Dear design team,

We make cleaning machines and sell them through dealers. Airports now ask our dealers for a self-driving mist disinfection robot that works in terminals at night and between flights. We expect to sell 300 a year in the middle price range, so cost matters, but not above reliability.

It should carry 16 litres of water-based, mildly corrosive disinfectant and give up to 3 litres an hour as a dry mist. The mist should cover a circle about 5 m across and leave at least 1.1 m above the floor, to clear seat backs. We want 5 hours on a charge, with a rating of 24 V and 150 W.

The floors are hard and indoors, with ramps of up to 8 degrees and door strips 10 mm high. It should travel at 1 m/s and be able to turn round in a 700 mm gap between seat rows. Please keep it under 1.4 m high, so that staff see over it, and under 65 kg empty, so that two people can load it into a van. People will be about: it must notice them, stop at a touch or at a button, and let one person push it aside afterwards.

It must use our existing charging dock. The dock's two sprung contacts lie one above the other, 143 and 167 mm above the floor, and give 29.4 V at 8 A.

Cleaners fill it from a can, so the opening should be no higher than 850 mm. They will spill, and neither a spill nor a leaking tank may reach the electrics. The mist-making parts need regular cleaning, which a dealer's mechanic must manage with hand tools.

We are a sheet-metal and plastics shop. At this volume we can't pay for large moulds, and three people do all our assembly.

Kind regards,
Product manager

**Design reasoning**

**What the terminal asks of it**

I plan on 55 kg empty and 71 kg full, or 697 N. On the 8 degree ramp the full robot needs 697 × sin 8° = 97 N, plus about 14 N of rolling resistance. At 3 l/h, a 16 litre fill lasts 5.3 hours, so tank and battery should run out together. The hard cases are the door strip, a stop with people near, and liquid carried above electronics.

**A round base that turns in its own width**

The robot must turn round between seat rows. A rectangle of about the same floor area, 400 by 522 mm, has a diagonal of 658 mm and leaves 21 mm a side in a 700 mm gap. A round body 500 mm across, with a bumper 20 mm proud, sweeps 540 mm and leaves 80 mm. I choose the round base, with two driven wheels on its middle line and four casters.

**Where 16 litres can go**

Low liquid would be steadier. But the bay between base plate and deck is 143 mm high, and the wheel carriers leave 248 mm between them. At 130 mm deep, 16 litres would need 496 mm of length: the whole chassis, with no battery. So the tank goes into a narrower box on top. The battery, motor driver and computer stay below.

Discs in the tank's own floor would be simplest, but the liquid over them would fall from over 200 mm to nothing. They need a steady depth. A separate chamber under the tank holds about 36 mm over ten bought ultrasonic discs, kept by a float, a valve and a small pump. The mist rises through a 63 mm pipe in a chimney in the tank, then a 70 mm mast, to four outlets 1,258 mm up.

The blower gives about 38 m³/h. The four mouths are 28 by 25 mm inside, 2,800 mm² together, so the air leaves at 3.8 m/s. The blower draws through a filter and a closed intake, so damp room air passes no board.

**Keeping both drive wheels on the floor**

With six wheels fixed rigidly, an uneven floor would lift a driven one. Each drive wheel therefore slides on two 12 mm guides, with 15 mm of travel each way. Four springs are compressed 19.5 mm at 4.05 N/mm, about 79 N each. With the wheels' own weight, the driven pair carries 394 N. The casters keep about 145 N empty and 300 N full.

The wheel stands 48 mm outboard of its guides, while the bushes' middles are only 36 mm apart. With plain bushes at a friction of 0.15, 2 × 0.15 × 48 / 36 = 40% of the wheel load would be lost to friction. I use ball bushes. At the top of the travel the springs raise the wheel load from 197 to 319 N, which puts 319 × 48 / 36 / 2 = 213 N on each. The motor's peak pull, 12 / 0.0825 = 145 N, adds about 290 N at right angles and twists the carrier for 40 N more. Driving straight, the worst bush thus takes about 385 N against a rating of 410 N. A sideways shove comes on top, with about 2 N for each newton at the tyre, so some 20 N there already pass the rating. The carrier needs larger bushes or more height between them, and bush life is to be tested.

**Motor torque on ramp and door strip**

Direct-drive hub motors need no reducer. The ramp takes 111 N × 0.0825 m / 2 = 4.6 N m a wheel, against 6 N m rated. A 50 mm caster meeting a 10 mm strip needs 1.33 times its load. The leading pair takes about 161 of the 300 N, so that is 215 N, or 8.9 N m a wheel against a peak of 12. Dry tyres at 0.6 give 236 N. The margin is thin, so the robot takes strips rolling, not from rest.

**Stopping without rocking**

Braking at 1.4 m/s² from 1 m/s takes 357 mm, plus 100 mm for a 0.1 s delay. The two floor sensors look 610 mm ahead of the casters. Empty, braking pitches the body with 55 × 1.4 × 0.23 = 18 N m, and the casters resist with 145 × 0.14 = 20 N m. Harder braking would lift the rear casters. In reverse the leading casters touch only 117 mm from the axle and resist with 145 × 0.117 = 17 N m. So the controller reverses at no more than 0.08 m/s and brakes at 1 m/s² there, which takes 55 × 1 × 0.23 = 13 N m.

The laser scanner looks through a slot from 237 to 275 mm, crossed only by four pillars, a rear cable duct and a drain pipe in line with a pillar. Sonars look out on all four sides. The bumper switches after 2 mm and has 14 mm left. Near anything it has sensed, the robot creeps at 0.1 m/s, from which 0.1 s of delay and the braking take 10 + 3.6 = 13.6 mm. A bumper 8 mm proud, with 6 mm left, would leave only 24 ms for switch and driver. Down a ramp, where the empty robot brakes at only 0.2 m/s², it creeps at 0.05 m/s, which takes 5 + 6.3 = 11.3 mm.

**Frame and covers for 300 a year**

The frame is laser-cut steel: a 6 mm base plate, a 3 mm deck and a 4 mm top plate, joined by posts. Near the liquid, frame, cradle and strap are stainless. The tank is rotationally moulded polyethylene, because its chimney and valve niche make it a closed hollow body.

Injection moulds for covers half a metre across don't pay here. The covers are vacuum-formed ABS, 2.5 mm thick, and both lower shells share one tool. Housing and lid have only 1 degree of draft, so they are formed over collapsible plugs. Only the air intake and the outlet arm, both small, get injection moulds. The head's hub and the air duct are printed.

**Where spills go**

The filler sits in a closed well in the lid. A spill there runs down a pipe through the tank into a tray wider than the tank. From the tray a 9 mm bore leads to the floor, past all electrics. A clear roof covers the mist board, and a bent stainless cover the pump's motor, which lies right beside the cradle's opening.

**Power, stop circuit and leads**

A 24 V, 28 Ah pack holds 672 Wh. The stop button drops a relay that feeds drive and mist, while the computer stays on. Two more relays then short the motor phases, which brakes the robot but still lets it be pushed slowly. The charging contacts sit behind diodes and are dead off the dock.

Leads to the upper body rise through the 34 mm bore of the duct. Motor leads have slack for the wheels' travel, and leads to the rear shell hang in loops so that it can be drawn off. On each board, leads with different pin-outs don't fit each other's headers.

**Assembly, and reaching the discs**

Wheels, battery and electronics go in from above before the deck closes. Then come the scanner, top plate, shells, tray and chamber, the housing, the tank through the housing's mouth, and last the lid and mast.

For cleaning, the housing stays on. Four collar screws free mast and lid. One plug, one hand union and four cradle screws free the tank. Four knurled nuts free the hood, and the discs lie open under a 156 by 68 mm window. For a battery change, the front shell and a stop plate come off.

**Check against the brief**

- Liquid, 16 litres: met only close to the brim, at 16.3 as drawn, and a moulded wall 0.6 mm too thick over about 0.5 m² would take those 0.3 litres away. The full warning comes 0.4 litres earlier, at 15.9. The tank must be made slightly taller, and the first ones measured.
- Mist, 3 l/h: missed, as the atomizer is rated for just that and some runs back. It needs more discs, and a larger chamber and hood, as ten already fill the window's length; output at the mouths, dryness and the 5 m circle are to be tested.
- Mist height: met, 1,258 mm at the mouths' middle, over the 1,100 asked.
- Five hours and 150 W: at about 2 l/h I estimate 130 W, which keeps the rating, but 672 / 130 = 5.2 hours has no reserve for ageing, so the time isn't shown even there. At 3 l/h I estimate 185 W, so both are missed, with 672 / 185 = 3.6 hours. The pack must grow to at least 185 × 5 / 24 = 38.5 Ah, plus what the added discs draw and a reserve for ageing, and I ask the buyer whether the rating may rise.
- Turning in 700 mm: met, 500 + 2 × 20 = 540 mm over the bumper.
- Height: met, 1,272 of 1,400 mm. Mass: 55 kg by estimate as drawn; whether the larger pack, the brakes and the other changes stay within the 10 kg left is to be checked.
- Speed of 1 m/s: met by calculation on the level, where the motors' 150 W and 6 N m allow 150 / 6 × 0.0825 = 2.1 m/s, missed down a ramp, where it is held to 0.4 m/s. Ramp torque: met by calculation, 4.6 of 6 N m. The 10 mm strip: to be tested, rolling only. Once stopped against a strip, the robot may not get over it, as 215 of 236 N rests on an assumed grip, so it needs larger casters.
- Dock contacts: heights met, strips centred at 143 and 167 mm. The charge rail is laid out for the dock's 29.4 V and 8 A, behind a 15 A fuse; charging is to be tested. The rear bumper asked for below will stand 20 + 2 = 22 mm further out than the strips, so these must move out unless the dock's contacts reach that far; to be checked.
- Filling height: met, 740 of 850 mm at the lid.
- Spills at the filler: a drained path is provided; to be tested. Leaks: tray and roof guard the boards, and a cover guards the pump's motor, but a leaking tank can still wet the blower under it, so this is missed there. The blower needs a drip cover too, but its air duct leaves only about 2 mm under the cradle's side, so duct and cradle must be reshaped for it.
- Noticing people: scanner and four sonars provided; to be tested.
- Stop at a touch: missed on the rear half, which has no bumper. It needs one like that in front, where a stop in reverse would take 8 + 3.2 = 11.2 of the 14 mm, but how it fits the dock must be worked out and tested. In front, a stop from the creep takes 13.6 of the 14 mm, which is too close to count as met on an assumed delay. The delay must be measured, the creep slowed to leave a reserve, and the stop tested. The bumper can't cushion a hit at 1 m/s, so that is missed until a safety-rated scanner, not yet priced, stops the drive first. Such scanners are about 80 mm high, so the 56 mm between deck and top plate must grow by some 30 mm, which both height limits allow. Most don't see straight behind, which is one more reason to reverse at a creep.
- Stop button and pushing aside: provided; pushing force to be tested. Once the brakes asked for below are fitted, pushing needs their hand release, which must be in easy reach and tested too.
- Service with hand tools: met, with eight screws for hex keys and the rest undone by hand.
- Corrosion: on its normal path the liquid meets only plastics, rubber, glass and stainless steel; to be tested with the disinfectant itself.
- Large moulds: no large injection moulds, but the covers' forming tools and the tank's rotational mould remain. These, assembly by three people, and price: not costed; tool quotes, assembly hours and part prices are needed before release.

Weak spots to be cured: with its drive dead, the robot creeps on a ramp instead of standing still. Spring-applied wheel brakes with a hand release must close at a crawl and hold at least 97 × 0.0825 / 2 = 4 N m each, plus a reserve for the mass that these changes add. Going down 8 degrees, the empty robot can brake at only about 0.2 m/s² before its rear casters lift, so the controller holds it to 0.4 m/s from before the crest on. A stop then takes 400 mm, plus 40 mm for the delay, within the 610 mm that the floor sensors look ahead. Backing down such a ramp would lift its front casters even at a steady speed, so it goes down forwards only. At a ramp's crest the springs can lift the empty robot off its casters, so it may rock. The mast is no handle: after reversing, 145 × 0.117 / 1.26 = 13 N at the head starts to lift the empty robot's front casters, and less than 50 N tips it over. The casters need a wider base and softer springs, sized for 1 m/s down the ramp and the 700 mm gap, and the mast a foot that folds before the robot tips.

The model that follows has none of the changes that are still asked for here. All of them hold up its release.

design.py (build123d, millimetres) builds the pieces and their assembly, and ends with product, the parts list, where each made piece names the folder of its shop programs. Its other words: bodies: what moves as one, the first standing still; joins: how the copies of a body hold; joints: a tree, each at 0 in the pose drawn; stops: copies that meet at the end of a range; rolls: how it runs on the floor; springs: their two ends; cables: drawn only; order: each copy with the way it comes from, and how far; show: about six seconds of the product at work; along: threaded on before the wire is fixed; carries: the load of its use; yearly: how many are made in a year; spec: the ratings, loads, sizes and flows of such a product; drives: what moves each axis; tools: tool points with their payload. Part 1 of 5:

FILE: design.py
"""Self-driving mist disinfection robot. It drives toward -x; its left side is -y."""

import functools
import itertools
import math

from build123d import *


# ---- Base covers (heights are above the floor) ----
WALL = 2.5  # all vacuum-formed covers
DRAFT = 1
SHELL_R = 245
BAND_R = 250
SKIRT_Z = 45
FRONT_SKIRT_Z = 61
BAND_Z = 90
SHELL_EDGE = 7  # bevel under the rim
SHELL_TOP = 235
RIM_R = 222
RIM_LIP = 2
SEAM = 0.8
SHELL_SCREW_ANGLE = 57  # from the middle of each shell
SHELL_SCREW_Z = (127, 208)
BUMPER_Z, BUMPER_H, BUMPER_LIP, BUMPER_ANGLE = 44, 16.5, 20, 89.5  # it stands so far proud of the skirt; half angle
APRON_T, APRON_H, APRON_ANGLE = 3, 30, 82  # the steel behind the bumper; beyond that half angle it passes under the seam tabs
APRON_NOTCH = (5, 7)  # for the bumper's lead
SEAM_SCREW_ANGLE, SEAM_SCREW_Z = 2, 67  # on the rear skirt, from the seam
SEAM_TAB_ANGLE, SEAM_TAB_H, SEAM_TAB_T, SEAM_TAB_CORNER = 3.6, 12, 2, 3  # half angle
SEAM_TAB_R = BAND_R - WALL - SEAM_TAB_T - 0.05
SONAR_D, SONAR_HEAD, SONAR_THREAD, SONAR_DEEP = 45, 6, 22, 19
SIDE_SONAR_Z, SIDE_SONAR_Y, RING_SONAR_Z = 202, 241, 304
RING_R, RING_Z, RING_TOP = 244, 275.5, 328
SONAR_HOLE, SONAR_ROOM, STOP_HOLE = SONAR_THREAD + 0.5, SONAR_D + 1, 22.3
RING_OPENING_R, RING_SCREW_R = 218, 227
LIGHT_H = 7

# ---- Charging panel ----
PANEL_Z, PANEL_H, PANEL_ANGLE, PANEL_T = 155, 86, 25, 2  # its middle, height, half angle and thickness
PANEL_WINDOW_H, PANEL_WINDOW_ANGLE = 46, 14
PANEL_CORNERS, HOLDER_CORNER, CONTACT_CORNER = (4, 3), 6, 4
PANEL_SCREW_ANGLE, PANEL_SCREW_DZ = 23, 35
HOLDER_H, HOLDER_ANGLE, HOLDER_T, HOLDER_SCREW_DZ = 66, 15, 6, 28
HOLDER_R = SHELL_R - HOLDER_T - 0.08
CONTACT_H, CONTACT_ANGLE, CONTACT_T, CONTACT_DZ, CONTACT_SCREW_ANGLE = 12, 12, 3, 12, 9
SLEEVE, SLEEVE_HOLE, SPRING_WASHER = (6, 3.2, 8), 6.2, (6.2, 3.1, 0.8)  # strip, sleeve, lug and washer are clamped metal to metal
SHELL_WINDOW = (132, 72, 7)  # width, height, corner
POWER_SWITCH_ANGLE, SWITCH_ROOM = 20, 28

# ---- Shoulder, box and lid ----
SHOULDER_Z = RING_TOP + LIGHT_H
SLOPE_Z = SHOULDER_Z + 6
CREASE_Z = 435  # where the slope meets the sides of the box
END_CREASE_Z = 406  # and its ends
CREASE_R = 10  # the blend between them
SLOPE_ANGLES, SLOPE_STRIPS = (37, 53), 3  # the corner's share of the rim, from +x; ruled strips to each side and corner
BOX_L, BOX_W = 345, 274  # at the crease
BOX_EDGE_R, BOX_TOP_R = 16, 30
BOX_SEAM_Z, BOX_TOP = 530, 740
# Only the insides of housing and lid are exact. The step takes a wall of the sheet's full 4 with 0.5 of play, and the collar's seat is faced.
JOGGLE, JOGGLE_H, JOGGLE_RISE = 4.5, 15, 2.5
BOX_SEAM_GAP = 1  # the lid's rim hangs free over the housing's step, and may stand 1.5 high or low
SHOULDER_SCREW = (138, 381)  # x and z on the side slopes
OVAL = (17, 9, 1)
STOP_Z = 369
HINGE_L, HINGE_LEAF, HINGE_DOOR_LEAF, HINGE_T, HINGE_KNUCKLE, HINGE_PIN, HINGE_STOP = 80, 13, 19, 2, 6, 3, 100
HINGE_HOLE = (4.5, 28)  # from the leaf's edge, from the middle
DOOR_T, DOOR_GAP = 3, 3.5  # the flap, and the hatch with its gasket; gap to the hinge pin
HATCH_Z, HATCH_W, HATCH_H, HATCH_CORNER = 463, 140, 96, 6  # hinged on its left, so that it swings clear of the stop button
HATCH_Y = -HATCH_W / 2 - DOOR_GAP  # the hinge's pin
HATCH_LIP, HATCH_BEND = 10, 2  # its free edge is turned out at 45 degrees, for a fingertip
HATCH_OPENING = (10.5, 123.5, 80, 7)  # from and to, from the pin; height, corner
HATCH_FRAME_T, HATCH_FRAME_RIM, HATCH_FRAME_TOP = 4, 7, 60
HATCH_T, HATCH_GASKET_W, HATCH_FOAM = 2, 6, 1.5  # the gasket lies on the housing's outside, 1 as fitted
LATCH_AT = 55  # above the hatch's middle
MIST_SWITCH = (100, 440)  # y and z on the rear wall
FLAP_X, FLAP_W, FLAP_Z, FLAP_ROOM = 69, 200, 690, 2  # its skirt leaves room for a thick wall
WELL_X, WELL_L, WELL_W, WELL_Z = 72, 81, 160, 716  # the floor of the filler's well under the flap
WELL_DRAFT, WELL_CORNER, WELL_FILLET, WELL_EDGE, WELL_HOLE = 5, 16, 4, 5, 66
OVERFLOW_AT, WELL_DRAIN = (136, 59), 10  # a spill runs from the well down a pipe through the tank into the tray

# ---- Mast ----
COLLAR_D, COLLAR_TOP_D, COLLAR_RIM, COLLAR_TOP = 110, 93, 8, 765
COLLAR_SPIGOT_D, COLLAR_SCREW_R, COLLAR_SEAT_Z, COLLAR_SEAT_D = 94, 41, 754, 7.6
COLLAR_FOAM, COLLAR_GASKET = 4, 2.7  # the gasket on the lid, free and as fitted
COLLAR_HOLE = COLLAR_SPIGOT_D + 3
LID_SEAT_D, LID_SEAT_WALL = 110, 5.3  # a ring of pressure pipe carries the lid on the strap
PIPE_D, PIPE_WALL, PIPE_TOP, PIPE_SOCKET = 70, 2, 1197, 38
RISER_D, RISER_SOCKET, RISER_GAP, SOCKET_PLAY, PIPE_CHAMFER = 63, 11, 1.5, 0.4, 1
CORD, GROOVE_W, GROOVE_DEEP = 2, 2.7, 1.6  # O-rings
HUB_D, HUB_RIM, HUB_SPIGOT, HUB_BORE, HUB_H, HUB_WALL = 88, 7, 20, 61, 42, 2.5
ARM_ANGLE, ARM_Z = 15, 15  # rise, and where the axes cross above the pipe's end
ARM_JOINT, ARM_END = 44, 176  # along the arm
ARM_ROOT, ARM_TIP = (61, 41), (32, 29)  # width and height at the pipe's axis and at the mouth
ARM_WALL, ARM_R, ARM_LAP, ARM_PLAY = 2, 4, 10, 0.15
ARM_GATE, ARM_GATE_POCKET = (1, 4), (1.3, 6, 0.8)  # a pocket in the hub's shoulder takes the gate's vestige, whichever way round the arm goes on
ARM_GATE_X = (ARM_ROOT[0] + (ARM_TIP[0] - ARM_ROOT[0]) * ARM_JOINT / ARM_END + ARM_GATE[0]) / 2 - ARM_WALL

# ---- Running gear ----
WHEEL_D, WHEEL_W, WHEEL_Y, DRUM_D = 165, 45, 190, 132
AXLE_Z = WHEEL_D / 2
AXLE_D, AXLE_FLATS, AXLE_END = 16, 14, 118
CASTER_R, CASTER_ANGLES = 202, (36, 46)  # as far out as the skirt lets them swivel; tracks of 237 in front and 291 behind
TRAVEL = 15  # up and down
GUIDE_X, GUIDE_Y, GUIDE_D, GUIDE_PLAY = 45, 142, 12, 0.1
GUIDE_SPIGOT_D, GUIDE_SPIGOT, GUIDE_SOCKET = 10, 4, 4
CARRIER_L, CARRIER_W, CARRIER_H, NOSE_L, NOSE_H = 120, 36, 66, 44, 17
CAP_T, CAP_SCREW, CAP_TAP, AXLE_SLOT, MOUTH = 8, (15, 10), 15, AXLE_D + 0.1, 0.4
BRIDGE_L, BRIDGE_W, BRIDGE_T = 170, 24, 14
# 4 N/mm and 79 N as fitted: the wheels carry 394 N, the casters 140 N with the tank empty and 300 N with it full.
SPRING_WIRE, SPRING_D, SPRING_COILS, SPRING_FREE = 2, 18.5, 9, 62
SPRING_SEAT = (24, 13, 2.5)  # washer ISO 7089 M12
DROOP_PAD = (28, GUIDE_D - 0.4, 3)  # it grips the guide
BUMP_D, BUMP_H = 20, 30

# ---- Frame ----
BASE_R, BASE_Z, BASE_T = 244, 70, 6
BASE_TOP = BASE_Z + BASE_T
WHEEL_NOTCH, NOSE_NOTCH = (176, 163), (52, 80)  # length, and where it starts in y; the motor's cable sinks into the second with its carrier
SKIRT_LIGHT_R, SKIRT_LIGHT, SKIRT_LIGHT_ANGLE = 238, (6, 2.5), 50  # under the base plate; width and thickness, half angle
LEAD_NOTCH, LEAD_ANGLE = (9, 8), 52  # the leads of lights and bumper pass the base plate's edge
DECK_R, DECK_Z, DECK_T, LINER_T = 236, 219, 3, 2
DECK_TOP = DECK_Z + DECK_T
POST_W, POST_DEEP, POST_SCREW_R = 12, 30, (217, 227)
POST_R, POST_L, POST_TAPS = SHELL_R - WALL - 0.1, DECK_Z - BASE_TOP, {5: 12, 4: 7}
PILLAR_AF, PILLAR_L, PILLAR_STUD, PILLAR_TAP = 13, 56, 12, 14
RELIEF = (4.6, 2)  # thread relief
SLOT_POST_X = 75
TOP_Z, TOP_T = DECK_TOP + PILLAR_L, 4
TOP_FACE = TOP_Z + TOP_T
DUCT_X, DUCT_D, DUCT_SPIGOT_D, DUCT_BORE, DUCT_L = 195, 44, 40, 34, PILLAR_L - 0.1  # behind the tray and the power board
DUCT_CURB = 12  # above the top plate
LEAD_IN = 0.6  # chamfer on spigots and studs
EDGE_BREAK = 0.3  # on the cut edges of base plate and apron, which a hand meets under the skirt
LIDAR_X, LIDAR_D, LIDAR_H, LIDAR_SCREW_R = -165, 72, 21, 27
LIDAR_LEAD_X, LIDAR_LEAD_HOLE = LIDAR_X + 12, 16
FLOOR_SENSOR, FLOOR_SENSOR_AT, FLOOR_SENSOR_EAR = (22, 28, 16), (-181, 80), 19  # under the top plate, above the scanner's plane
# The beams meet the floor 45 outside the tyres and 610 ahead of the casters; a stop from 1 m/s takes 460, with 0.1 s of delay.
FLOOR_SENSOR_TILT, FLOOR_SENSOR_SPLAY, FLOOR_SENSOR_HOLE = 24, 17, 10
LINER_SCREW = (130, 90)
SONAR_BRACKET = (40, 36, 42, 2)  # width, foot, drop, thickness
SONAR_SCREW = (11, 214)
VENT_AT, VENT, VENT_PITCH, VENTS = (-39, -177), (18, 46, 4), 23, 3  # air inlets in the top plate, under the blower's intake
FILTER = (74, 54, 6)  # under the inlets; it is pulled out through the scanner slot
BRACKET_T, BRACKET_W, BRACKET_TAB, BRACKET_FOOT, BRACKET_SCREWS = 3, 12, (7, 13), 41, (22, 34)
TAB_GAP, TAB_WASHER = 0.7, (11, 4.2, 0.8)  # a rubber washer lies between each bracket and the housing
CARRIER_Z = BASE_TOP + DROOP_PAD[2] + TRAVEL
BRIDGE_Z = DECK_Z - BRIDGE_T
SPRING_Z = CARRIER_Z + CARRIER_H + SPRING_SEAT[2]
SPRING_L = BRIDGE_Z - SPRING_Z

# ---- Battery and electronics ----
BATTERY, BATTERY_X = (210, 150, 105), -60
GUARD_T, GUARD_W, GUARD_X, GUARD_FOOT, GUARD_TAB, GUARD_SCREW = 3, 80, -72, 24, 30, (25, 92)
PAD_T, PAD_GAP = 6, 4  # foam pads, free and as fitted
GUARD_Z = BASE_TOP + BATTERY[2] + PAD_GAP
BATTERY_FRONT = BATTERY_X - BATTERY[0] / 2 - 0.5
GUARD_LUG, BATTERY_STOP_H, BATTERY_STOP_SCREW = 22, 52, (25, 15)  # the lug stands up from the guard's top
ROUTER, ROUTER_EAR = (90, 64, 24), 51
JACK_D, JACK_L, JACK_Y = 6.35, 10, 18  # the router's two SMA jacks
ANTENNA_AT, ANTENNA_FOOT, ANTENNA_WHIP = (208, 78), (22, 12), (9, 60)  # above all steel plates, behind the plastic ring
CONVERTER, CONVERTER_AT, CONVERTER_EAR, CONVERTER_PORT = (32, 46, 18), (-102, -140), 28, 15
CLIP_AT = (76, 114)  # where each motor's cable is held
STACK_X = 120
DRIVER, DRIVER_SCREW = (97, 130, 31), (36, 70)
SHELF, SHELF_RISE, SHELF_HOLES = (138, 188, 3), 35, [(x, s * y) for x, y in ((-62, 86), (62, 46)) for s in (-1, 1)]
SHELF_Z = BASE_TOP + SHELF_RISE
SHELF_TOP = SHELF_Z + SHELF[2]
COMPUTER, COMPUTER_SCREW = (94, 120, 34), (52, 45)
BOARD_T, BOARD_RISE = 1.6, 12
POWER_BOARD, POWER_HOLE, POWER_RISE = (114, 184), (52, 70), 45  # 58 of room over it for plugs and bends
POWER_Z = SHELF_TOP + POWER_RISE
POWER_PORTS = {"battery": (-47, -50), "left brake": (-49, -16), "converter": (-50, 8), "front light": (-50, 20), "bumper": (-50, 32), "right brake": (-49, 54),
               "left sonar": (-30, 73), "right sonar": (-42, 85), "driver bus": (-22, 85), "computer": (-4, 85), "switch": (14, 85), "rear light": (30, 85),
               "charge": (47, -82), "drive": (47, -54), "mist": (47, -30), "mist bus": (50, -14), "left floor": (50, -1), "right floor": (50, 12),
               "front sonar": (50, 27), "rear sonar": (50, 42), "stop": (50, 57), "ring light": (50, 82)}
MIST_BOARD, MIST_HOLE, MIST_Y, ROOF_RISE, ROOF_T = (120, 66), (55, 28), 179, 50, 2
MIST_Z = TOP_FACE + BOARD_RISE
MIST_PORTS = {"supply": (-22, 22), "atomizer": (-44, -4), "blower": (-22, -26), "pump": (-12, -26), "valve": (-2, -26), "low float": (8, -26), "fill float": (17, -26),
              "high float": (26, -26), "tank level": (41, -26), "switch": (52, -11), "bus": (52, 9)}
REGULATOR, REGULATOR_AT, REGULATOR_EAR = (74, 74, 32), (47, -185), 43
SADDLE_BASE, SADDLE_RISE, SADDLE_BORE = (16, 1.5), 6, 7.2  # self-adhesive cable holders
SONAR_WAY, FRONT_WAY, CROSS_WAY = (100, 186), 116, (-196, 50)  # the lines along which they stand

# ---- Upper frame, tank and mist chamber ----
TRAY, TRAY_R, TRAY_FILLET, TRAY_TAPE = (342, 268, 28), 20, 7, 0.15  # wider than the tank all round
TRAY_BOSS, TRAY_BOSS_DRAFT, TRAY_BOSS_HOLE = (38, 18), 10, 17  # the uprights stand in four raised bosses
OUTLET_AT, OUTLET_FLANGE, OUTLET_D, OUTLET_L = (16, 107), (24, 1.5), 16, 16  # in line with a slot post as the scanner sees it
SPILL_D, SPILL_BORE, SPILL_SOCKET, SPILL_L = 12, 9, 11, 224  # the tray drains to the floor, past all electrics
TRAY_Z = TOP_FACE + TRAY_TAPE
SPILL_Z = TRAY_Z + WALL - OUTLET_L + SPILL_SOCKET - SPILL_L
UPRIGHT, UPRIGHT_L, UPRIGHT_STUD = (135, 104), 113, 8
FRAME, FRAME_X, FRAME_OPENING, FRAME_T, FRAME_CORNER = (308, 236), -10, (249, 159, 32), 4, 6
CRADLE_POST, FRAME_LUG = (154, 118), (38, 34)  # the posts stand outside the tank's round corners, where a long key reaches them
BLOWER_NOTCH = (-45, 90)  # its middle and width
FRAME_Z = TOP_FACE + UPRIGHT_L
SOCKETS_AT, SOCKET_HOLE, SOCKET_TONGUE = [(153, -30), (153, 4)], 16.2, 13  # the leads of housing and tank are unplugged here, through the hatch
TUB_X, TUB, TUB_DEEP, TUB_RADII, TUB_DRAFT, TUB_FLANGE, FLANGE_CORNER = -21, (228, 138), 113, (24, 10), 3, (282, 192), 6
TUB_TOP = FRAME_Z + FRAME_T + WALL
GASKET_T, GASKET_GAP, GASKET_OPENING = 2.5, 1.6, (246, 156, 30)  # free and as fitted
GASKET_STOP = (8, 4.3, GASKET_GAP)  # a spacer round each screw sets the squeeze
COVER_Z, COVER_T = TUB_TOP + GASKET_GAP, 8
COVER_TOP = COVER_Z + COVER_T
FLANGE_HOLES = [(x, y) for x in (-80, 0, 80) for y in (-87, 87)] + [(x, y) for x in (-132, 132) for y in (-35, 35)]
ATOMIZER_X, ATOMIZER, DISC_PITCH, DISC_D = -30, (196, 76, 26), (32, 36), 20
HANGER_X, HANGER_L = 88, 84
# The hood gives the fountains 97 of free height, 80 under the baffle. It comes off by hand, and the discs lie open under its window.
WINDOW = (156, 68, 12)
HOOD, HOOD_H, HOOD_RADII, HOOD_FLANGE, HOOD_WAIST, HOOD_STUD = (165, 72), 40, (16, 5), (194, 120), (128, 94), (76, 51)
HOOD_GASKET_OPENING = (172, 79, 19)
RISER_Z = COVER_TOP + GASKET_GAP + HOOD_H
RISER_SLEEVE = (69, RISER_D + SOCKET_PLAY, 10)
BAFFLE_D, BAFFLE_T, BAFFLE_DROP, BAFFLE_X, BAFFLE_EAR = 60, 2, 15, 36, 12
FLOATS = {"Low float": ((-46, 57), 68), "Fill float": ((-16, 57), 62), "High float": ((14, 57), 44)}  # place and length
FLOAT_HOLES, FLOAT_STEM, FLOAT_HOLE = [at for at, _ in FLOATS.values()], 18, 10.2
GLAND_AT = (-78, 58)
BLOWER_Y, BLOWER_D, BLOWER_H, BLOWER_EYE, BLOWER_EAR, BLOWER_EAR_T, BLOWER_MOUTH = -98, 96, 33, 60, 40, 4, (58, 50)  # it stands on edge beside the chamber
BLOWER_Z = COVER_TOP - BLOWER_MOUTH[1] - 1
INTAKE, INTAKE_BEVEL, INTAKE_EDGE, INTAKE_EAR, INTAKE_EAR_T = (70, 58, 115), 45, 4, (42, 14), 3
INTAKE_ROOT = WALL / 2  # the radius where wing and ears meet the cowl
INTAKE_WING_T, INTAKE_BOSS_D, INTAKE_NECK = 3, 9, BLOWER_Y - BLOWER_H - VENT_AT[1] - INTAKE[1] / 2
AIR_HOLE, AIR_SLOT = (VENT_AT[0] - (BLOWER_D - BLOWER_MOUTH[0]) / 2, -60.5), (52, 22, 5)
AIR_DUCT_H, AIR_DUCT_BEVELS, AIR_WALL, AIR_SPIGOT_WALL, AIR_PLAY = 30, (24, 12), 2, 1.4, 0.2
PUMP_AT, PUMP_D, PUMP_PORT, PUMP_SCREWS = (124, -84), 38, 24, [(-44, 20), (-20, 20)]
PUMP_COVER, PUMP_COVER_X, PUMP_COVER_T = (46, 29, 24), -35, 1  # length, room for the motor, and the foot's edge; its middle, from the pump
FEED_AT, ELBOW_RISE, BARB_FROM, BARB_TO = (77, -38), 10, 8, 21
COCK_BODY, COCK_STUB, COCK_PLUG, COCK_HANDLE, BARB_BORE = 14, 8, 9, (20, 5, 9), 3.5  # the three-way cock on the pump
UNION_D, UNION_L = 14, 12
COIL_D, COIL_L, FEED_BODY = 20, 30, 16  # the feed valve
HOSE_D, HOSE_BORE, DIP_D, DIP_BORE = 9, 5, 8, 5
G14, G14_PITCH = 13.157, 1.337  # ISO 228 G1/4
G18, G18_PITCH, G18_DEEP = 9.728, 0.907, 6  # ISO 228 G1/8
CRADLE, CRADLE_T, CRADLE_CORNER, CRADLE_HOLE, CRADLE_BAY = (323, 251), 2, 7.5, 76, 136
CRADLE_SIDE, CRADLE_Y, CRADLE_TAB = 270, 121, 24  # its side flanges: length, outer face and depth
CRADLE_LIP = (85, 26, 18)  # four lips locate the tank lengthwise: middle, width and height
CRADLE_Z = FRAME_Z + FRAME_T + PILLAR_L
TANK, TANK_WALL, TANK_R, TANK_EDGE, CHIMNEY_D = (322, 248, 251), 3.5, 40, 10, 68  # 16.3 litres
TANK_Z = CRADLE_Z + CRADLE_T
TANK_TOP = TANK_Z + TANK[2]
NICHE_X, NICHE_W, NICHE_H, NICHE_DRAFT, NICHE_EDGE = 96, 152, 52, 2, 6  # for the valves and plugs
LEVEL_Y, LEVEL_H = -14, 19  # the level port in the niche
FULL_AT = (100, 97)  # the full sensor's port in the top
OVERFLOW_L, OVERFLOW_LIP = 410, 2  # the overflow pipe, and how far it stands out of the tank's top
DRAIN_AT, DRAIN_DROP, DRAIN_ARM, DRAIN_BODY = (75, 40), 12, 26, 17  # the drain lies flush with the tank's floor
BOSS_D, BOSS_H, BOSS_PILOT_D, BOSS_PILOT, BOSS_PLAY = 26, 6, 19, TANK_WALL, 0.1
FILLER_X, FILLER_HOLE, FILLER_BORE, FILLER_THREAD, FILLER_FLANGE, FILLER_CAP_D = 114, 54, 50, 58, 62, 64
FILLER_H, CAP_SKIRT = 23, 13
FILLER_SEAL_W, FILLER_SEAL_T = 7, 8  # foam between tank and well, 5.5 as fitted
STRAP_W, STRAP_T, STRAP_Y, STRAP_R, STRAP_SCREW = 110, 2, 125, 16, (35, 14)
STRAP_LIP = (200, 19)  # length and height of the lips that stiffen it under the mast
STRAP_JOG = (-3, 11)  # its legs step in between these heights over the cradle, so that their screws pass the housing's mouth
STRAP_Z = TANK_TOP + PAD_GAP
TANK_PAD, TANK_PAD_Y = (100, 40), 85
COLLAR_Z = STRAP_Z + STRAP_T
LID_SEAT_H = BOX_TOP - WALL - COLLAR_Z
PIPE_Z = COLLAR_TOP - PIPE_SOCKET
RISER_TOP = COLLAR_Z + RISER_SOCKET - RISER_GAP
SEAL_Z = (COLLAR_Z + 5.5, PIPE_Z + 9)
COLLAR_FLANGE, COLLAR_H, COLLAR_FLOOR = (z - COLLAR_Z for z in (BOX_TOP + COLLAR_GASKET, COLLAR_TOP, PIPE_Z))
SET_SCREW_Z = BOX_TOP + COLLAR_GASKET + COLLAR_RIM / 2

# Bought: swivel castor 50
CASTER_D = 50  # wheel diameter
CASTER_W = 20  # tread width
CASTER_H = 70  # total height, floor to plate top
CASTER_PL = 60  # plate length
CASTER_PW = 60  # plate width
CASTER_PT = 2  # plate thickness
CASTER_HX = 48  # bolt holes apart, along the plate's length
CASTER_HY = 48  # bolt holes apart, along its width
CASTER_HOLE = 6.2  # bolt hole
CASTER_OFF = 23  # axle behind the swivel axis
CASTER_HUB = 25  # hub length, between the fork's legs
CASTER_AXLE = 6  # axle bolt
CASTER_T = 2  # fork sheet thickness
CASTER_RACE = 40  # diameter of the swivel bearing
CASTER_RH = 8  # height of the swivel bearing

# Bought: linear ball bearing LM12UU
BUSH_OD, BUSH_L = 21, 30
BUSH_PLAY = 0.04  # on the guide, and for the retaining compound in its seat
BUSH_GROOVES = (20, 1.3, 23)  # diameter, width, and span over both

# Bought: circular connector M12 A, with its angled plug
SOCKET_MATE, SOCKET_DEEP, SOCKET_THREAD, SOCKET_TAIL, SOCKET_FLANGE, SOCKET_NUT = 12, 9, 16, 15, (20, 4), (19, 3)
PLUG_REACH, PLUG_RING, PLUG_BODY, PLUG_TURN, PLUG_ARM = 8.5, (20, 14), 19, 26, 29

# Bought: low push button, hole 22
PUSH_HEAD, PUSH_D, PUSH_DEEP, PUSH_TRAVEL = (26, 2.2), 17, 9.5, 1.5

# Bought: knurled nut DIN 466 M4
THUMB_NUT, THUMB_NECK = (16, 4), (8, 9.2)  # diameter and height of the knurl, and of the neck with it

# Bought: nylon P-clip 7
CLIP_D, CLIP_W, CLIP_T = 7, 10, 1.2  # cable, and the band's width and thickness
CLIP_HOLE, CLIP_HX, CLIP_END = 4.4, 11.5, 16.5  # screw hole; from the cable's axis to the screw and to the legs' end

# Bought: hose barb G1/4 x 8
TAIL_THREAD, TAIL_HEX, TAIL_HEX_H = 8, 17, 6
TAIL_HOSE, TAIL_BORE, TAIL_L, TAIL_BARBS = 8, 6, 22, 4

# Bought: crimp ring terminal M3, 2.5 mm2
LUG_EYE, LUG_T, LUG_SLEEVE, LUG_L = 6.6, 0.8, (4.9, 10.5), 16  # LUG_L counts from the eye's middle

# Bought: round rocker switch 23
ROCKER_HOLE = 23  # hole in the panel
ROCKER_BEZEL = 26  # bezel's diameter
ROCKER_LIP = 2.2  # bezel's height above the panel
ROCKER_GRIP = 2.3  # where the wings take the panel
ROCKER_DEPTH = 17  # body behind the panel's front, without terminals
ROCKER_BALL = 19.2  # rocker's diameter
ROCKER_TIP = 10  # rocker's tilt to either side
ROCKER_TABS = [(0, -3.5), (0, 3.5)]  # terminals' places
ROCKER_TAB = 6.3  # terminals' width
ROCKER_TAB_T = 0.8  # terminals' thickness
ROCKER_TAB_L = 8  # terminals' length

# Bought: mini ball valve G1/4
VALVE_D = 13.157  # thread, major diameter
VALVE_BORE = 8  # bore
VALVE_L = 42  # length, end to end
VALVE_DEEP = 9  # depth of the female thread
VALVE_MALE = 9  # length of the male thread
VALVE_AF = 20  # both hexagons, across flats
VALVE_BALL = 11.2  # ball diameter
VALVE_STEM = 5  # stem diameter
VALVE_H = 27  # from the pipe's axis to the handle's top
VALVE_REACH = 24  # length of the T handle

CLEAR = {3: 3.4, 4: 4.5, 5: 5.5, 6: 6.6}  # clearance holes
SINK = {3: 6.8, 6: 13.8}  # countersinks
PITCH = {3: 0.5, 4: 0.7, 5: 0.8, 6: 1, 10: 1.5, 12: 1.5}
CLINCH_HOLE = {4: 5.4, 6: 8.7}  # for self-clinching nuts
UP = (Align.CENTER, Align.CENTER, Align.MIN)
DOWN = (Align.CENTER, Align.CENTER, Align.MAX)


def tan(degrees):
    return math.tan(math.radians(degrees))


def polar(r, degrees):
    return r * math.cos(math.radians(degrees)), r * math.sin(math.radians(degrees))


def four(x, y, about=(0, 0)):
    return [(about[0] + i * x, about[1] + j * y) for i in (-1, 1) for j in (-1, 1)]


def facing(point, way, x=None):
    return Location(Plane(point, x_dir=x, z_dir=way))


def radial(angle, r, z):
    """On a cylinder about the robot's axis: z points outward, y up."""
    return Rot(0, 0, angle) * facing((r, 0, z), (1, 0, 0), (0, 1, 0))


def above(points, z):
    return [Pos(x, y, z) for x, y in points]


def below(points, z):
    return [Pos(x, y, z) * Rot(180, 0, 0) for x, y in points]


def axis_of(place):
    return Plane(place).z_dir


def folded(path, t, *radii):
    """Section of a bent sheet along its middle line; the bends' inside radii are its thickness, unless given."""
    radii, points = itertools.cycle(radii or [t]), [Vector(*p) for p in path]
    ways = [(b - a).normalized() for a, b in zip(points, points[1:])]
    normals = [Vector(-w.Y, w.X) for w in [ways[0], *ways, ways[-1]]]
    mitres = [(a + b) * (t / 2 / (1 + a.dot(b))) for a, b in zip(normals, normals[1:])]
    with BuildSketch() as section:
        Polygon(*[p - m for p, m in zip(points, mitres)], *[p + m for p, m in zip(points, mitres)][::-1], align=None)
        for p, m, a, b, r in zip(points[1:], mitres[1:], ways, ways[1:], radii):
            inward = m if a.cross(b).Z > 0 else -m
            fillet(section.vertices().sort_by_distance(p + inward)[0], r)
            fillet(section.vertices().sort_by_distance(p - inward)[0], r + t)
    return section.sketch


def box_half(z):
    """Half length and half width of the box at that height."""
    lean = (z - CREASE_Z) * tan(DRAFT)
    return BOX_L / 2 - lean, BOX_W / 2 - lean


@functools.cache
def slope_body(inset=0, drop=0):
    """The shoulder's slope: it flows from the round rim to a line just inside the box, high at the sides and low at the ends."""
    r, (x1, y0), z0 = RING_R - inset, (BOX_L / 2 - 4.5 - inset, BOX_W / 2 - 25), SLOPE_Z - drop
    x0, y1, high, low = BOX_L / 2 - 25, BOX_W / 2 - 4.5 - inset, CREASE_Z + 4 - drop, END_CREASE_Z + 4 - drop
    angles = [q + a for q in (0, 180) for a in (*SLOPE_ANGLES, 180 - SLOPE_ANGLES[1], 180 - SLOPE_ANGLES[0])]
    rim = Wire([Edge.make_circle(r, Plane.XY.offset(z0), a, b) for a, b in zip(angles, [*angles[1:], angles[0] + 360])])
    wires = [rim]
    for shrink, side_z, end_z in ((1, high, low), (0.9, high + 20, high + 20)):
        half = [Vector(x1, y0, end_z), Vector(x0, y1, side_z), Vector(-x0, y1, side_z), Vector(-x1, y0, end_z)]
        spots = [Vector(s * shrink * p.X, s * shrink * p.Y, p.Z) for s in (1, -1) for p in half]
        ways = [Vector(0, 1), Vector(-1, 0), Vector(0, -1), Vector(1, 0), Vector(0, 1)]
        edges = []
        for k in range(4):
            a, b, c = spots[2 * k], spots[2 * k + 1], spots[(2 * k + 2) % 8]
            edges += [Edge.make_bezier(a, a + ways[k] * 12, b - ways[k + 1] * 12, b), Edge.make_line(b, c)]
        wires.append(Wire(edges))
    return Solid.make_loft([Wire([e.trim(k / SLOPE_STRIPS, (k + 1) / SLOPE_STRIPS) for e in w.edges() for k in range(SLOPE_STRIPS)]) for w in wires], ruled=True)


def on_slope(point, way):
    """The place where a line from outside meets the slope, with z along its normal and x level."""
    hit, normal = min(slope_body().find_intersection_points(Axis(point, way)), key=lambda h: (h[0] - Vector(point)).length)
    return facing(hit, normal, Vector(0, 0, 1).cross(normal))


# ---- Places ----
SIDES = (-1, 1)  # left, right
POST_ANGLES = [q + s * SHELL_SCREW_ANGLE for q in (0, 180) for s in SIDES]
POST_SCREWS = [polar(r, a) for a in POST_ANGLES for r in POST_SCREW_R]
POST_ENDS = [end for r in POST_SCREW_R for end in above([(r - POST_R, 0)], POST_L) + below([(r - POST_R, 0)], 0)]  # in the post's own frame
POST_FACES = [radial(0, 0, z - BASE_TOP) for z in SHELL_SCREW_Z]
GUIDES = [(i * GUIDE_X, s * GUIDE_Y) for s in SIDES for i in SIDES]
SLOT_POSTS = four(SLOT_POST_X, GUIDE_Y)
CASTER_PLATES = [Rot(0, 0, q + s * a) * Pos(CASTER_R, 0, BASE_Z) for q, a in zip((180, 0), CASTER_ANGLES) for s in SIDES]
CASTERS = [Pos(p.position) * Rot(0, 0, 180) for p in CASTER_PLATES]
WHEELS = [facing((0, s * WHEEL_Y, AXLE_Z), (0, s, 0), (1, 0, 0)) for s in SIDES]
CAP_Z = AXLE_Z - AXLE_FLATS / 2 - CAP_T
GUARD_SCREWS = four(*GUARD_SCREW, (GUARD_X, 0))
DRIVER_SCREWS = four(*DRIVER_SCREW, (STACK_X, 0))
SHELF_POSTS = [(STACK_X + x, y) for x, y in SHELF_HOLES]
BATTERY_STOP = facing((BATTERY_FRONT, 0, GUARD_Z + GUARD_LUG - BATTERY_STOP_H / 2), (-1, 0, 0), (0, -1, 0))
BATTERY_STOP_HOLES = [(s * BATTERY_STOP_SCREW[0], BATTERY_STOP_H / 2 - GUARD_LUG + BATTERY_STOP_SCREW[1]) for s in SIDES]
GUARD_LUG_HOLES = [Pos(-GUARD_X, 0, -GUARD_Z) * BATTERY_STOP * Pos(*p) for p in BATTERY_STOP_HOLES]  # in the guard's own frame
FLOOR_SENSORS = [(FLOOR_SENSOR_AT[0], s * FLOOR_SENSOR_AT[1]) for s in SIDES]
FLOOR_SENSOR_PLACES = [Pos(*at, TOP_Z) * Rot(0, 0, -s * FLOOR_SENSOR_SPLAY) for s, at in zip(SIDES, FLOOR_SENSORS)]
FLOOR_SENSOR_SCREWS = [tuple((p * Pos(0, s * FLOOR_SENSOR_EAR)).position)[:2] for p in FLOOR_SENSOR_PLACES for s in SIDES]
ANTENNAS = [(ANTENNA_AT[0], s * ANTENNA_AT[1]) for s in SIDES]
REGULATOR_SCREWS = [(REGULATOR_AT[0] + s * REGULATOR_EAR, REGULATOR_AT[1]) for s in SIDES]
DECK_HOLDERS = [Pos(x, s * y, DECK_Z) * Rot(180, 0, turn) for s in SIDES for x, y, turn in ((SONAR_WAY[0], GUIDE_Y, 90), (GUIDE_X, SONAR_WAY[1], 0), (GUARD_X, FRONT_WAY, 0))]
TOP_HOLDERS = [Pos(CROSS_WAY[0], s * CROSS_WAY[1], TOP_FACE) * Rot(0, 0, 90) for s in SIDES]
CONVERTER_SCREWS = [(CONVERTER_AT[0], CONVERTER_AT[1] + s * CONVERTER_EAR) for s in SIDES]
CLIPS = [Pos(CLIP_AT[0], s * CLIP_AT[1], BASE_TOP) * Rot(0, 0, 90 * s) for s in SIDES]
CLIP_SCREWS = [(CLIP_AT[0], s * (CLIP_AT[1] + CLIP_HX)) for s in SIDES]
LIDAR_SCREWS = [(LIDAR_X + x, y) for x, y in (polar(LIDAR_SCREW_R, a) for a in (0, 120, 240))]
RING_SCREWS = [polar(RING_SCREW_R, a) for a in range(30, 360, 60)]
MIST_POSTS = four(*MIST_HOLE, (0, MIST_Y))
RING_SONARS = [radial(a, RING_R - (RING_TOP - RING_SONAR_Z) * tan(DRAFT), RING_SONAR_Z) * Rot(DRAFT, 0, 0) for a in (0, 180)]
SIDE_SONARS = [radial(90 * s, SIDE_SONAR_Y, SIDE_SONAR_Z) for s in SIDES]
SHELL_SCREWS = [radial(a, SHELL_R, z) for a in POST_ANGLES for z in SHELL_SCREW_Z]
PANEL_SCREWS = [(s * PANEL_SCREW_ANGLE, j * PANEL_SCREW_DZ) for s in SIDES for j in SIDES]  # angle, height from the panel's middle
HOLDER_SCREWS = [(0, s * HOLDER_SCREW_DZ) for s in SIDES]
CONTACT_SCREWS = [(s * CONTACT_SCREW_ANGLE, j * CONTACT_DZ) for j in SIDES for s in SIDES]
TERMINAL_SCREWS = [(0, j * CONTACT_DZ) for j in SIDES]
SEAM_TABS = [Pos(0, 0, SEAM_SCREW_Z) * Rot(turn, 0, 0) * Rot(0, 0, -90) for turn in (0, 180)]
SEAM_SCREWS = [radial(s * (90 - SEAM_SCREW_ANGLE), BAND_R, SEAM_SCREW_Z) for s in SIDES]
POWER_SWITCH = radial(POWER_SWITCH_ANGLE, SHELL_R + PANEL_T, PANEL_Z)
OVALS = [on_slope((i * SHOULDER_SCREW[0], s * RING_R, SHOULDER_SCREW[1]), (0, -s, 0)) for i in SIDES for s in SIDES]
TAB_PLACES = [p * Pos(0, 0, -WALL - TAB_GAP) for p in OVALS]
BRACKETS = [facing((p.position.X, p.position.Y, TOP_FACE), (0, 0, 1), (axis_of(p).X, axis_of(p).Y, 0)) for p in TAB_PLACES]
TAB_HEIGHT, TAB_TILT = TAB_PLACES[0].position.Z - TOP_FACE, math.asin(axis_of(OVALS[0]).Z)
TAB = facing((0, 0, TAB_HEIGHT), (math.cos(TAB_TILT), 0, math.sin(TAB_TILT)), (0, 1, 0))  # in the bracket's own frame
BRACKET_KNEE = (TAB * Pos(0, -BRACKET_TAB[1], -BRACKET_T / 2)).position
BRACKET_HOLES = [tuple((b * Pos(BRACKET_KNEE.X - u, 0, 0)).position)[:2] for b in BRACKETS for u in BRACKET_SCREWS]
STOP = on_slope((BAND_R, 0, STOP_Z), (-1, 0, 0))
HATCH = facing((box_half(HATCH_Z)[0], HATCH_Y, HATCH_Z), (1, 0, tan(DRAFT)), (0, 1, 0))  # x runs across the rear wall, y up it
FLAP = Pos(FLAP_X, 0, BOX_TOP)
LATCH_HOLE = (-HATCH_Y, LATCH_AT)
LATCH = HATCH * Pos(*LATCH_HOLE) * Rot(0, 0, 90)
MIST_BUTTON = HATCH * Pos(MIST_SWITCH[0] - HATCH_Y, MIST_SWITCH[1] - HATCH_Z)
SOCKETS = above(SOCKETS_AT, FRAME_Z + FRAME_T)
PLUG, TANK_PLUG = (socket * Pos(0, 0, SOCKET_FLANGE[1] - PLUG_REACH) * Rot(0, 0, 90 * s) for s, socket in zip(SIDES, SOCKETS))
FIXED_HOLES, MOVING_HOLES = ([(i * (leaf - HINGE_HOLE[0]), s * HINGE_HOLE[1]) for s in SIDES] for i, leaf in zip(SIDES, (HINGE_LEAF, HINGE_DOOR_LEAF)))
LEVEL_PORT = facing((NICHE_X + LEVEL_H * tan(NICHE_DRAFT), LEVEL_Y, LEVEL_H), (1, 0, -tan(NICHE_DRAFT)), (0, 1, 0))
TANK_PORTS = [*below([DRAIN_AT], 0), LEVEL_PORT, *below([FEED_AT], 0), *above([FULL_AT], TANK[2])]  # in the tank's own frame
BOSSES = [Pos(0, 0, TANK_Z) * p for p in TANK_PORTS]
DRAIN_ELBOW = BOSSES[0] * Pos(0, 0, BOSS_H)
VALVE = Pos(DRAIN_AT[0] + DRAIN_ARM + VALVE_L / 2 - VALVE_MALE, DRAIN_AT[1], TANK_Z - BOSS_H - DRAIN_DROP)
DRAIN_TAIL = VALVE * facing((VALVE_L / 2, 0, 0), (1, 0, 0))
LEVEL_SENSOR, FULL_SENSOR = (boss * Pos(0, 0, BOSS_H) for boss in BOSSES[1::2])
OVERFLOW_PORTS = above([OVERFLOW_AT], TANK[2]) + below([OVERFLOW_AT], NICHE_H)  # in the tank's own frame
OVERFLOW_Z = TANK_TOP + OVERFLOW_LIP - OVERFLOW_L
FEED_ELBOW, FEED_VALVE = facing((*FEED_AT, COVER_TOP), (0, 0, 1), (0, 1, 0)), facing((*FEED_AT, TANK_Z - BOSS_H), (0, 0, -1), (0, 1, 0))
HOSE_Z = (COVER_TOP + ELBOW_RISE, TANK_Z - BOSS_H - ELBOW_RISE)
HOSE_SPAN, HOSE_Y = PUMP_AT[0] - FEED_AT[0], FEED_AT[1] + BARB_FROM
PUMP_Z = sum(HOSE_Z) / 2
COCK = Pos(PUMP_AT[0], PUMP_AT[1] + PUMP_PORT + COCK_BODY / 2, HOSE_Z[1])
UNION = COCK * radial(90, COCK_BODY / 2 + COCK_STUB - G18_DEEP, 0)
BLOWER_PLACE = facing((VENT_AT[0], BLOWER_Y, BLOWER_Z), (0, -1, 0), (-1, 0, 0))
BLOWER_EARS = [(s * BLOWER_EAR, s * BLOWER_EAR) for s in SIDES]
INTAKE_PLACE = Pos(*VENT_AT, TOP_FACE)
INTAKE_FACE = INTAKE_PLACE.inverse() * BLOWER_PLACE * Pos(0, 0, BLOWER_H + INTAKE_NECK)  # in the intake's own frame, on the blower's axis
INTAKE_EARS = [(s * INTAKE_EAR[0], s * INTAKE_EAR[1]) for s in SIDES]
INTAKE_SCREWS = [(VENT_AT[0] + x, VENT_AT[1] + y) for x, y in INTAKE_EARS]
PUMP_HOLES = [(PUMP_AT[0] + x, PUMP_AT[1] + y) for x, y in PUMP_SCREWS]
COVER_SCREWS = [(TUB_X + x, y) for x, y in FLANGE_HOLES]
HOOD_STUDS = four(*HOOD_STUD, (ATOMIZER_X, 0))
HANGER_HOLES = [(s * HANGER_X, 0) for s in SIDES]  # in the atomizer's own frame
HANGERS = [(ATOMIZER_X + x, y) for x, y in HANGER_HOLES]
BAFFLE_POSTS = [(s * BAFFLE_X, 0) for s in SIDES]
BAFFLE_TOP = RISER_Z - WALL - BAFFLE_DROP
ATOMIZER_TOP = COVER_Z - HANGER_L
STRAP_HOLES = [facing((i * STRAP_SCREW[0], s * CRADLE_Y, -STRAP_SCREW[1]), (0, s, 0)) for s in SIDES for i in SIDES]  # from the cradle's underside
COLLAR_SCREWS = [polar(COLLAR_SCREW_R, a) for a in range(45, 360, 90)]
ARMS = [Rot(0, 0, a) * facing((0, 0, ARM_Z), (1, 0, tan(ARM_ANGLE)), (0, 1, 0)) for a in range(0, 360, 90)]  # in the hub's own frame


# ---- Covers ----
def shell_section(inset=0):
    """The lower shell's outline, carried on past both of its edges to the axis."""
    step, knee = BAND_R - SHELL_R, SHELL_TOP - 2
    rounded = [(BAND_R, BAND_Z), (SHELL_R, BAND_Z + step), (SHELL_R, knee - SHELL_EDGE), (SHELL_R - SHELL_EDGE, knee)]
    with BuildSketch() as section:
        Polygon((-10, 5), (BAND_R - 10, 25), (BAND_R, 35), *rounded, (RIM_R, SHELL_TOP), (RIM_R, SHELL_TOP + 12), (RIM_R - 10, SHELL_TOP + 20), (-10, SHELL_TOP + 40), align=None)
        fillet([section.vertices().sort_by_distance((*p, 0))[0] for p in rounded], 4)
        if inset:
            offset(amount=-inset)
        split(bisect_by=Plane.YZ)
    return section.sketch


def lower_shell(edge_z):
    """One half of the lower shell, on the +x side."""
    with BuildPart() as shell:
        with BuildSketch(Plane.YZ):
            add(shell_section())
            add(shell_section(WALL), mode=Mode.SUBTRACT)
            with Locations((0, edge_z)):
                Rectangle(2 * BAND_R, SHELL_TOP + RIM_LIP - edge_z, align=Align.MIN, mode=Mode.INTERSECT)
        revolve(axis=Axis.Z, revolution_arc=-180)
        split(bisect_by=Plane.YZ.offset(SEAM / 2))
        with Locations(*SHELL_SCREWS[:4]):
            Cylinder(CLEAR[4] / 2, 4 * WALL, mode=Mode.SUBTRACT)
        with Locations(*SIDE_SONARS):
            Cylinder(SONAR_ROOM / 2, 20, mode=Mode.SUBTRACT)
    return shell.part


def make_front_shell():
    return lower_shell(FRONT_SKIRT_Z)


def make_rear_shell():
    with BuildPart() as shell:
        add(lower_shell(SKIRT_Z))
        with BuildSketch(Plane(radial(0, BAND_R, PANEL_Z))):
            RectangleRounded(*SHELL_WINDOW)
        extrude(amount=-25, mode=Mode.SUBTRACT)
        with Locations(*[radial(a, SHELL_R, PANEL_Z + z) for a, z in PANEL_SCREWS], *SEAM_SCREWS):
            Cylinder(CLEAR[3] / 2, 4 * WALL, mode=Mode.SUBTRACT)
        with Locations(POWER_SWITCH):
            Cylinder(SWITCH_ROOM / 2, 15, mode=Mode.SUBTRACT)
    return shell.part


def curved_plate(r, t, height, angle, corner=0):
    """A rolled plate about the robot's axis, from radius r outward, centred on +x and z = 0."""
    with BuildPart() as plate:
        with BuildSketch(Plane.XZ.rotated((0, 0, -angle))):
            with Locations((r + t / 2, 0)):
                Rectangle(t, height)
        revolve(axis=Axis.Z, revolution_arc=2 * angle)
        if corner:
            fillet(plate.edges().filter_by(lambda e: abs(e.length - t) < 0.01), corner)
    return plate.part


def make_seam_tab():
    """Bonded behind the front skirt and screwed to the rear one, it keeps the two in line."""
    with BuildPart() as tab:
        add(curved_plate(SEAM_TAB_R, SEAM_TAB_T, SEAM_TAB_H, SEAM_TAB_ANGLE, SEAM_TAB_CORNER))
        with Locations(radial(SEAM_SCREW_ANGLE, SEAM_TAB_R, 0)):
            Cylinder(CLEAR[3] / 2, 3 * SEAM_TAB_T, mode=Mode.SUBTRACT)
    return tab.part


def make_charging_panel():
    with BuildPart() as panel:
        add(curved_plate(SHELL_R, PANEL_T, PANEL_H, PANEL_ANGLE, PANEL_CORNERS[0]))
        add(curved_plate(SHELL_R - 1, PANEL_T + 2, PANEL_WINDOW_H, PANEL_WINDOW_ANGLE, PANEL_CORNERS[1]), mode=Mode.SUBTRACT)
        with Locations(*[radial(a, SHELL_R, z) for a, z in PANEL_SCREWS + HOLDER_SCREWS]):
            Cylinder(CLEAR[3] / 2, 10, mode=Mode.SUBTRACT)
        with Locations(radial(POWER_SWITCH_ANGLE, SHELL_R, 0)):
            Cylinder(ROCKER_HOLE / 2, 10, mode=Mode.SUBTRACT)
    return panel.part


def make_contact_holder():
    with BuildPart() as holder:
        add(curved_plate(HOLDER_R, HOLDER_T, HOLDER_H, HOLDER_ANGLE, HOLDER_CORNER))
        with Locations(*[radial(a, SHELL_R, z) for a, z in CONTACT_SCREWS + HOLDER_SCREWS]):
            Cylinder(CLEAR[3] / 2, 3 * HOLDER_T, mode=Mode.SUBTRACT)
        with Locations(*[radial(a, SHELL_R, z) for a, z in TERMINAL_SCREWS]):
            Cylinder(SLEEVE_HOLE / 2, 3 * HOLDER_T, mode=Mode.SUBTRACT)
    return holder.part

def make_charging_contact():
    with BuildPart() as contact:
        add(curved_plate(SHELL_R, CONTACT_T, CONTACT_H, CONTACT_ANGLE, CONTACT_CORNER))
        with Locations(*[radial(s * CONTACT_SCREW_ANGLE, SHELL_R + CONTACT_T + 0.05, 0) for s in (-1, 0, 1)]):
            CounterSinkHole(CLEAR[3] / 2, SINK[3] / 2 + 0.05, 2 * CONTACT_T, 90)
    return contact.part


def ring_body(inset=0, top=RING_TOP):
    with BuildPart() as body:
        with Locations((0, 0, RING_Z + inset)):
            Cone(RING_R - inset - (RING_TOP - RING_Z - inset) * tan(DRAFT), RING_R - inset + (top - RING_TOP) * tan(DRAFT), top - RING_Z - inset, align=UP)
        fillet(body.edges().group_by(Axis.Z)[0], 5 - inset)
    return body.part


def make_upper_ring():
    with BuildPart() as ring:
        add(ring_body())
        add(ring_body(WALL, RING_TOP + 5), mode=Mode.SUBTRACT)
        with Locations((0, 0, RING_Z)):
            Cylinder(RING_OPENING_R, 4 * WALL, mode=Mode.SUBTRACT)
        with Locations(*above(RING_SCREWS, RING_Z)):
            Cylinder(CLEAR[4] / 2, 4 * WALL, mode=Mode.SUBTRACT)
        with Locations(*RING_SONARS):
            Cylinder(SONAR_HOLE / 2, 4 * WALL, mode=Mode.SUBTRACT)
    return ring.part


@functools.cache
def housing_body(inset=0, past=0):
    """Rim, slope and the lower part of the box, which steps in to take the lid; past carries it on beyond both edges."""
    step_z, drop, r = BOX_SEAM_Z - BOX_SEAM_GAP - 0.58 * inset, 0.52 * inset, RING_R - 0.9 * inset
    rim = SLOPE_Z - drop - SHOULDER_Z + past
    with BuildPart() as body:
        for z, step in ((SLOPE_Z - 3, 0), (step_z - JOGGLE_RISE, 0), (step_z, JOGGLE), (BOX_SEAM_Z + JOGGLE_H + past, JOGGLE)):
            with BuildSketch(Plane.XY.offset(z)):
                RectangleRounded(*[2 * (h - inset - step) for h in box_half(z)], BOX_EDGE_R - inset - step)
        loft(ruled=True)
        add(slope_body(0.9 * inset, drop))
        fillet(body.edges().filter_by_position(Axis.Z, END_CREASE_Z - 8, CREASE_Z + 8), CREASE_R + inset)
        with Locations((0, 0, SHOULDER_Z - past)):
            Cone(r + rim * tan(1.5 * DRAFT), r, rim, align=UP)
    return body.part


def opening(sizes, rim=0):
    """The hole behind a door, from the hinge's pin; rim widens it all round, for the gasket."""
    start, end, width, corner = sizes
    with BuildSketch() as hole:
        with Locations(((start + end) / 2, 0)):
            RectangleRounded(end - start + 2 * rim, width + 2 * rim, corner + rim)
    return hole.sketch


HOUSING_HOLES = [([HATCH * Pos(x, y, 0) for x, y in FIXED_HOLES], CLEAR[3]), ([LATCH, *OVALS], CLEAR[4]), ([STOP, MIST_BUTTON], STOP_HOLE)]


def make_housing():
    with BuildPart() as housing:
        add(housing_body())
        add(housing_body(WALL, 4), mode=Mode.SUBTRACT)
        for places, d in HOUSING_HOLES:
            with Locations(*places):
                Cylinder(d / 2, 8, mode=Mode.SUBTRACT)
        with BuildSketch(Plane(HATCH)):
            add(opening(HATCH_OPENING))
        extrude(amount=2 * WALL, both=True, mode=Mode.SUBTRACT)
    return housing.part


def lid_body(inset=0, past=0):
    """The lid as a solid, with the filler's well sunk into its top."""
    low, grown = BOX_SEAM_Z - past, inset * (1 - tan(WELL_DRAFT))
    with BuildPart() as well:
        with BuildSketch(Plane.XY.offset(WELL_Z - inset)):
            with Locations((WELL_X - grown, 0)):
                RectangleRounded(WELL_L + 2 * grown, WELL_W + 2 * grown, WELL_CORNER + grown, align=(Align.MIN, Align.CENTER))
        extrude(amount=2 * (BOX_TOP - WELL_Z), taper=-WELL_DRAFT)
        fillet(well.edges().group_by(Axis.Z)[0], WELL_FILLET + inset)
    with BuildPart() as body:
        with BuildSketch(Plane.XY.offset(low)):
            Rectangle(*[2 * (h - inset) for h in box_half(low)])
        extrude(amount=BOX_TOP - inset - low, taper=DRAFT)
        fillet(body.edges().group_by(Axis.Z)[-1].filter_by(Axis.Y), BOX_TOP_R - inset)
        fillet([e for e in body.edges() if abs(e.center().Y) > BOX_W / 4 and e.center().Z > BOX_SEAM_Z + 1], BOX_EDGE_R - inset)
        add(well.part, mode=Mode.SUBTRACT)
        fillet(body.edges(Select.NEW), WELL_EDGE - inset)
    return body.part


LID_HOLES = [([Pos(0, 0, BOX_TOP)], COLLAR_HOLE), ([Pos(FILLER_X, 0, WELL_Z)], WELL_HOLE), (above([OVERFLOW_AT], WELL_Z), WELL_DRAIN),
             ([FLAP * Pos(x, y, 0) for x, y in FIXED_HOLES], CLEAR[3])]


def make_box_lid():
    with BuildPart() as lid:
        add(lid_body())
        add(lid_body(WALL, 4), mode=Mode.SUBTRACT)
        for places, d in LID_HOLES:
            with Locations(*places):
                Cylinder(d / 2, 4 * WALL, mode=Mode.SUBTRACT)
    return lid.part


def make_filler_flap():
    """Smoked flap over the filler; it wraps round the lid's rear edge."""
    rear = lambda z: box_half(z)[0] - FLAP_X + DOOR_T / 2 + FLAP_ROOM
    with BuildPart() as flap:
        with BuildSketch(Plane.XZ):
            add(folded([(DOOR_GAP, DOOR_T / 2), (rear(BOX_TOP + DOOR_T / 2), DOOR_T / 2), (rear(FLAP_Z), FLAP_Z - BOX_TOP)], DOOR_T, BOX_TOP_R))
        extrude(amount=FLAP_W / 2, both=True)
        fillet(flap.edges().filter_by(lambda e: abs(e.length - DOOR_T) < 0.01 and e.center().Z < -BOX_TOP_R), 8)
        with Locations(*MOVING_HOLES):
            Cylinder(CLEAR[3] / 2, 3 * DOOR_T, mode=Mode.SUBTRACT)
    return flap.part


def make_hatch():
    t, middle, edge = HATCH_T, DOOR_T - HATCH_T / 2, DOOR_GAP + HATCH_W
    with BuildPart() as hatch:
        with BuildSketch(Plane.XZ):
            add(folded([(DOOR_GAP, middle), (edge - HATCH_LIP, middle), (edge, middle + HATCH_LIP)], t, HATCH_BEND))
        extrude(amount=HATCH_H / 2, both=True)
        fillet(hatch.edges().filter_by(lambda e: abs(e.length - t) < 0.01 and not DOOR_GAP + 1 < e.center().X < edge - 1), HATCH_CORNER)
        with Locations(*MOVING_HOLES):
            Cylinder(CLEAR[3] / 2, 3 * DOOR_T, mode=Mode.SUBTRACT)
    return hatch.part


def make_hatch_frame():
    """Bonded behind the wall; it carries the threads for hinge and latch"""
    right, bottom = HATCH_OPENING[1] + HATCH_FRAME_RIM, -HATCH_OPENING[2] / 2 - HATCH_FRAME_RIM
    with BuildPart() as frame:
        with BuildSketch():
            with Locations((-HINGE_LEAF, bottom)):
                RectangleRounded(right + HINGE_LEAF, HATCH_FRAME_TOP - bottom, 4, align=Align.MIN)
            add(opening(HATCH_OPENING), mode=Mode.SUBTRACT)
            for points, d in ((FIXED_HOLES, 3), ([LATCH_HOLE], 4)):
                with Locations(*points):
                    Circle(d / 2, mode=Mode.SUBTRACT)
        extrude(amount=HATCH_FRAME_T)
    return frame.part


def make_hatch_gasket():
    with BuildPart() as gasket:
        with BuildSketch():
            add(opening(HATCH_OPENING, HATCH_GASKET_W))
            add(opening(HATCH_OPENING), mode=Mode.SUBTRACT)
        extrude(amount=HATCH_FOAM)
    return gasket.part


def make_oval_washer():
    with BuildPart() as washer:
        with BuildSketch():
            SlotOverall(*OVAL[:2])
            Circle(CLEAR[4] / 2, mode=Mode.SUBTRACT)
        extrude(amount=OVAL[2])
    return washer.part


def make_slot_liner():
    with BuildPart() as liner:
        with BuildSketch():
            Circle(DECK_R)
            with Locations(*[(0, s * SIDE_SONAR_Y) for s in SIDES]):
                RectangleRounded(SONAR_BRACKET[0] + 4, 2 * SONAR_BRACKET[1] + 4, 3, mode=Mode.SUBTRACT)
            with Locations(*[Rot(0, 0, a) * Pos(DECK_R, 0) for a in POST_ANGLES]):
                SlotOverall(2 * (DECK_R - POST_SCREW_R[0] + 7), 14, mode=Mode.SUBTRACT)
            for points, d in ((SLOT_POSTS, 18), ([(LIDAR_X, 0)], LIDAR_D + 2), ([(DUCT_X, 0)], DUCT_D + 2), ([OUTLET_AT], SPILL_D + 2), (four(*LINER_SCREW), CLEAR[3])):
                with Locations(*points):
                    Circle(d / 2, mode=Mode.SUBTRACT)
        extrude(amount=LINER_T)
    return liner.part


# ---- Frame ----
CASTER_SCREWS = [tuple((plate * Pos(*p)).position)[:2] for plate in CASTER_PLATES for p in four(CASTER_HX / 2, CASTER_HY / 2)]
BASE_THREADS = {6: CASTER_SCREWS, 4: DRIVER_SCREWS + CONVERTER_SCREWS + CLIP_SCREWS + GUARD_SCREWS + SHELF_POSTS}
DECK_THREADS = {3: four(*LINER_SCREW) + four(*SONAR_SCREW)}
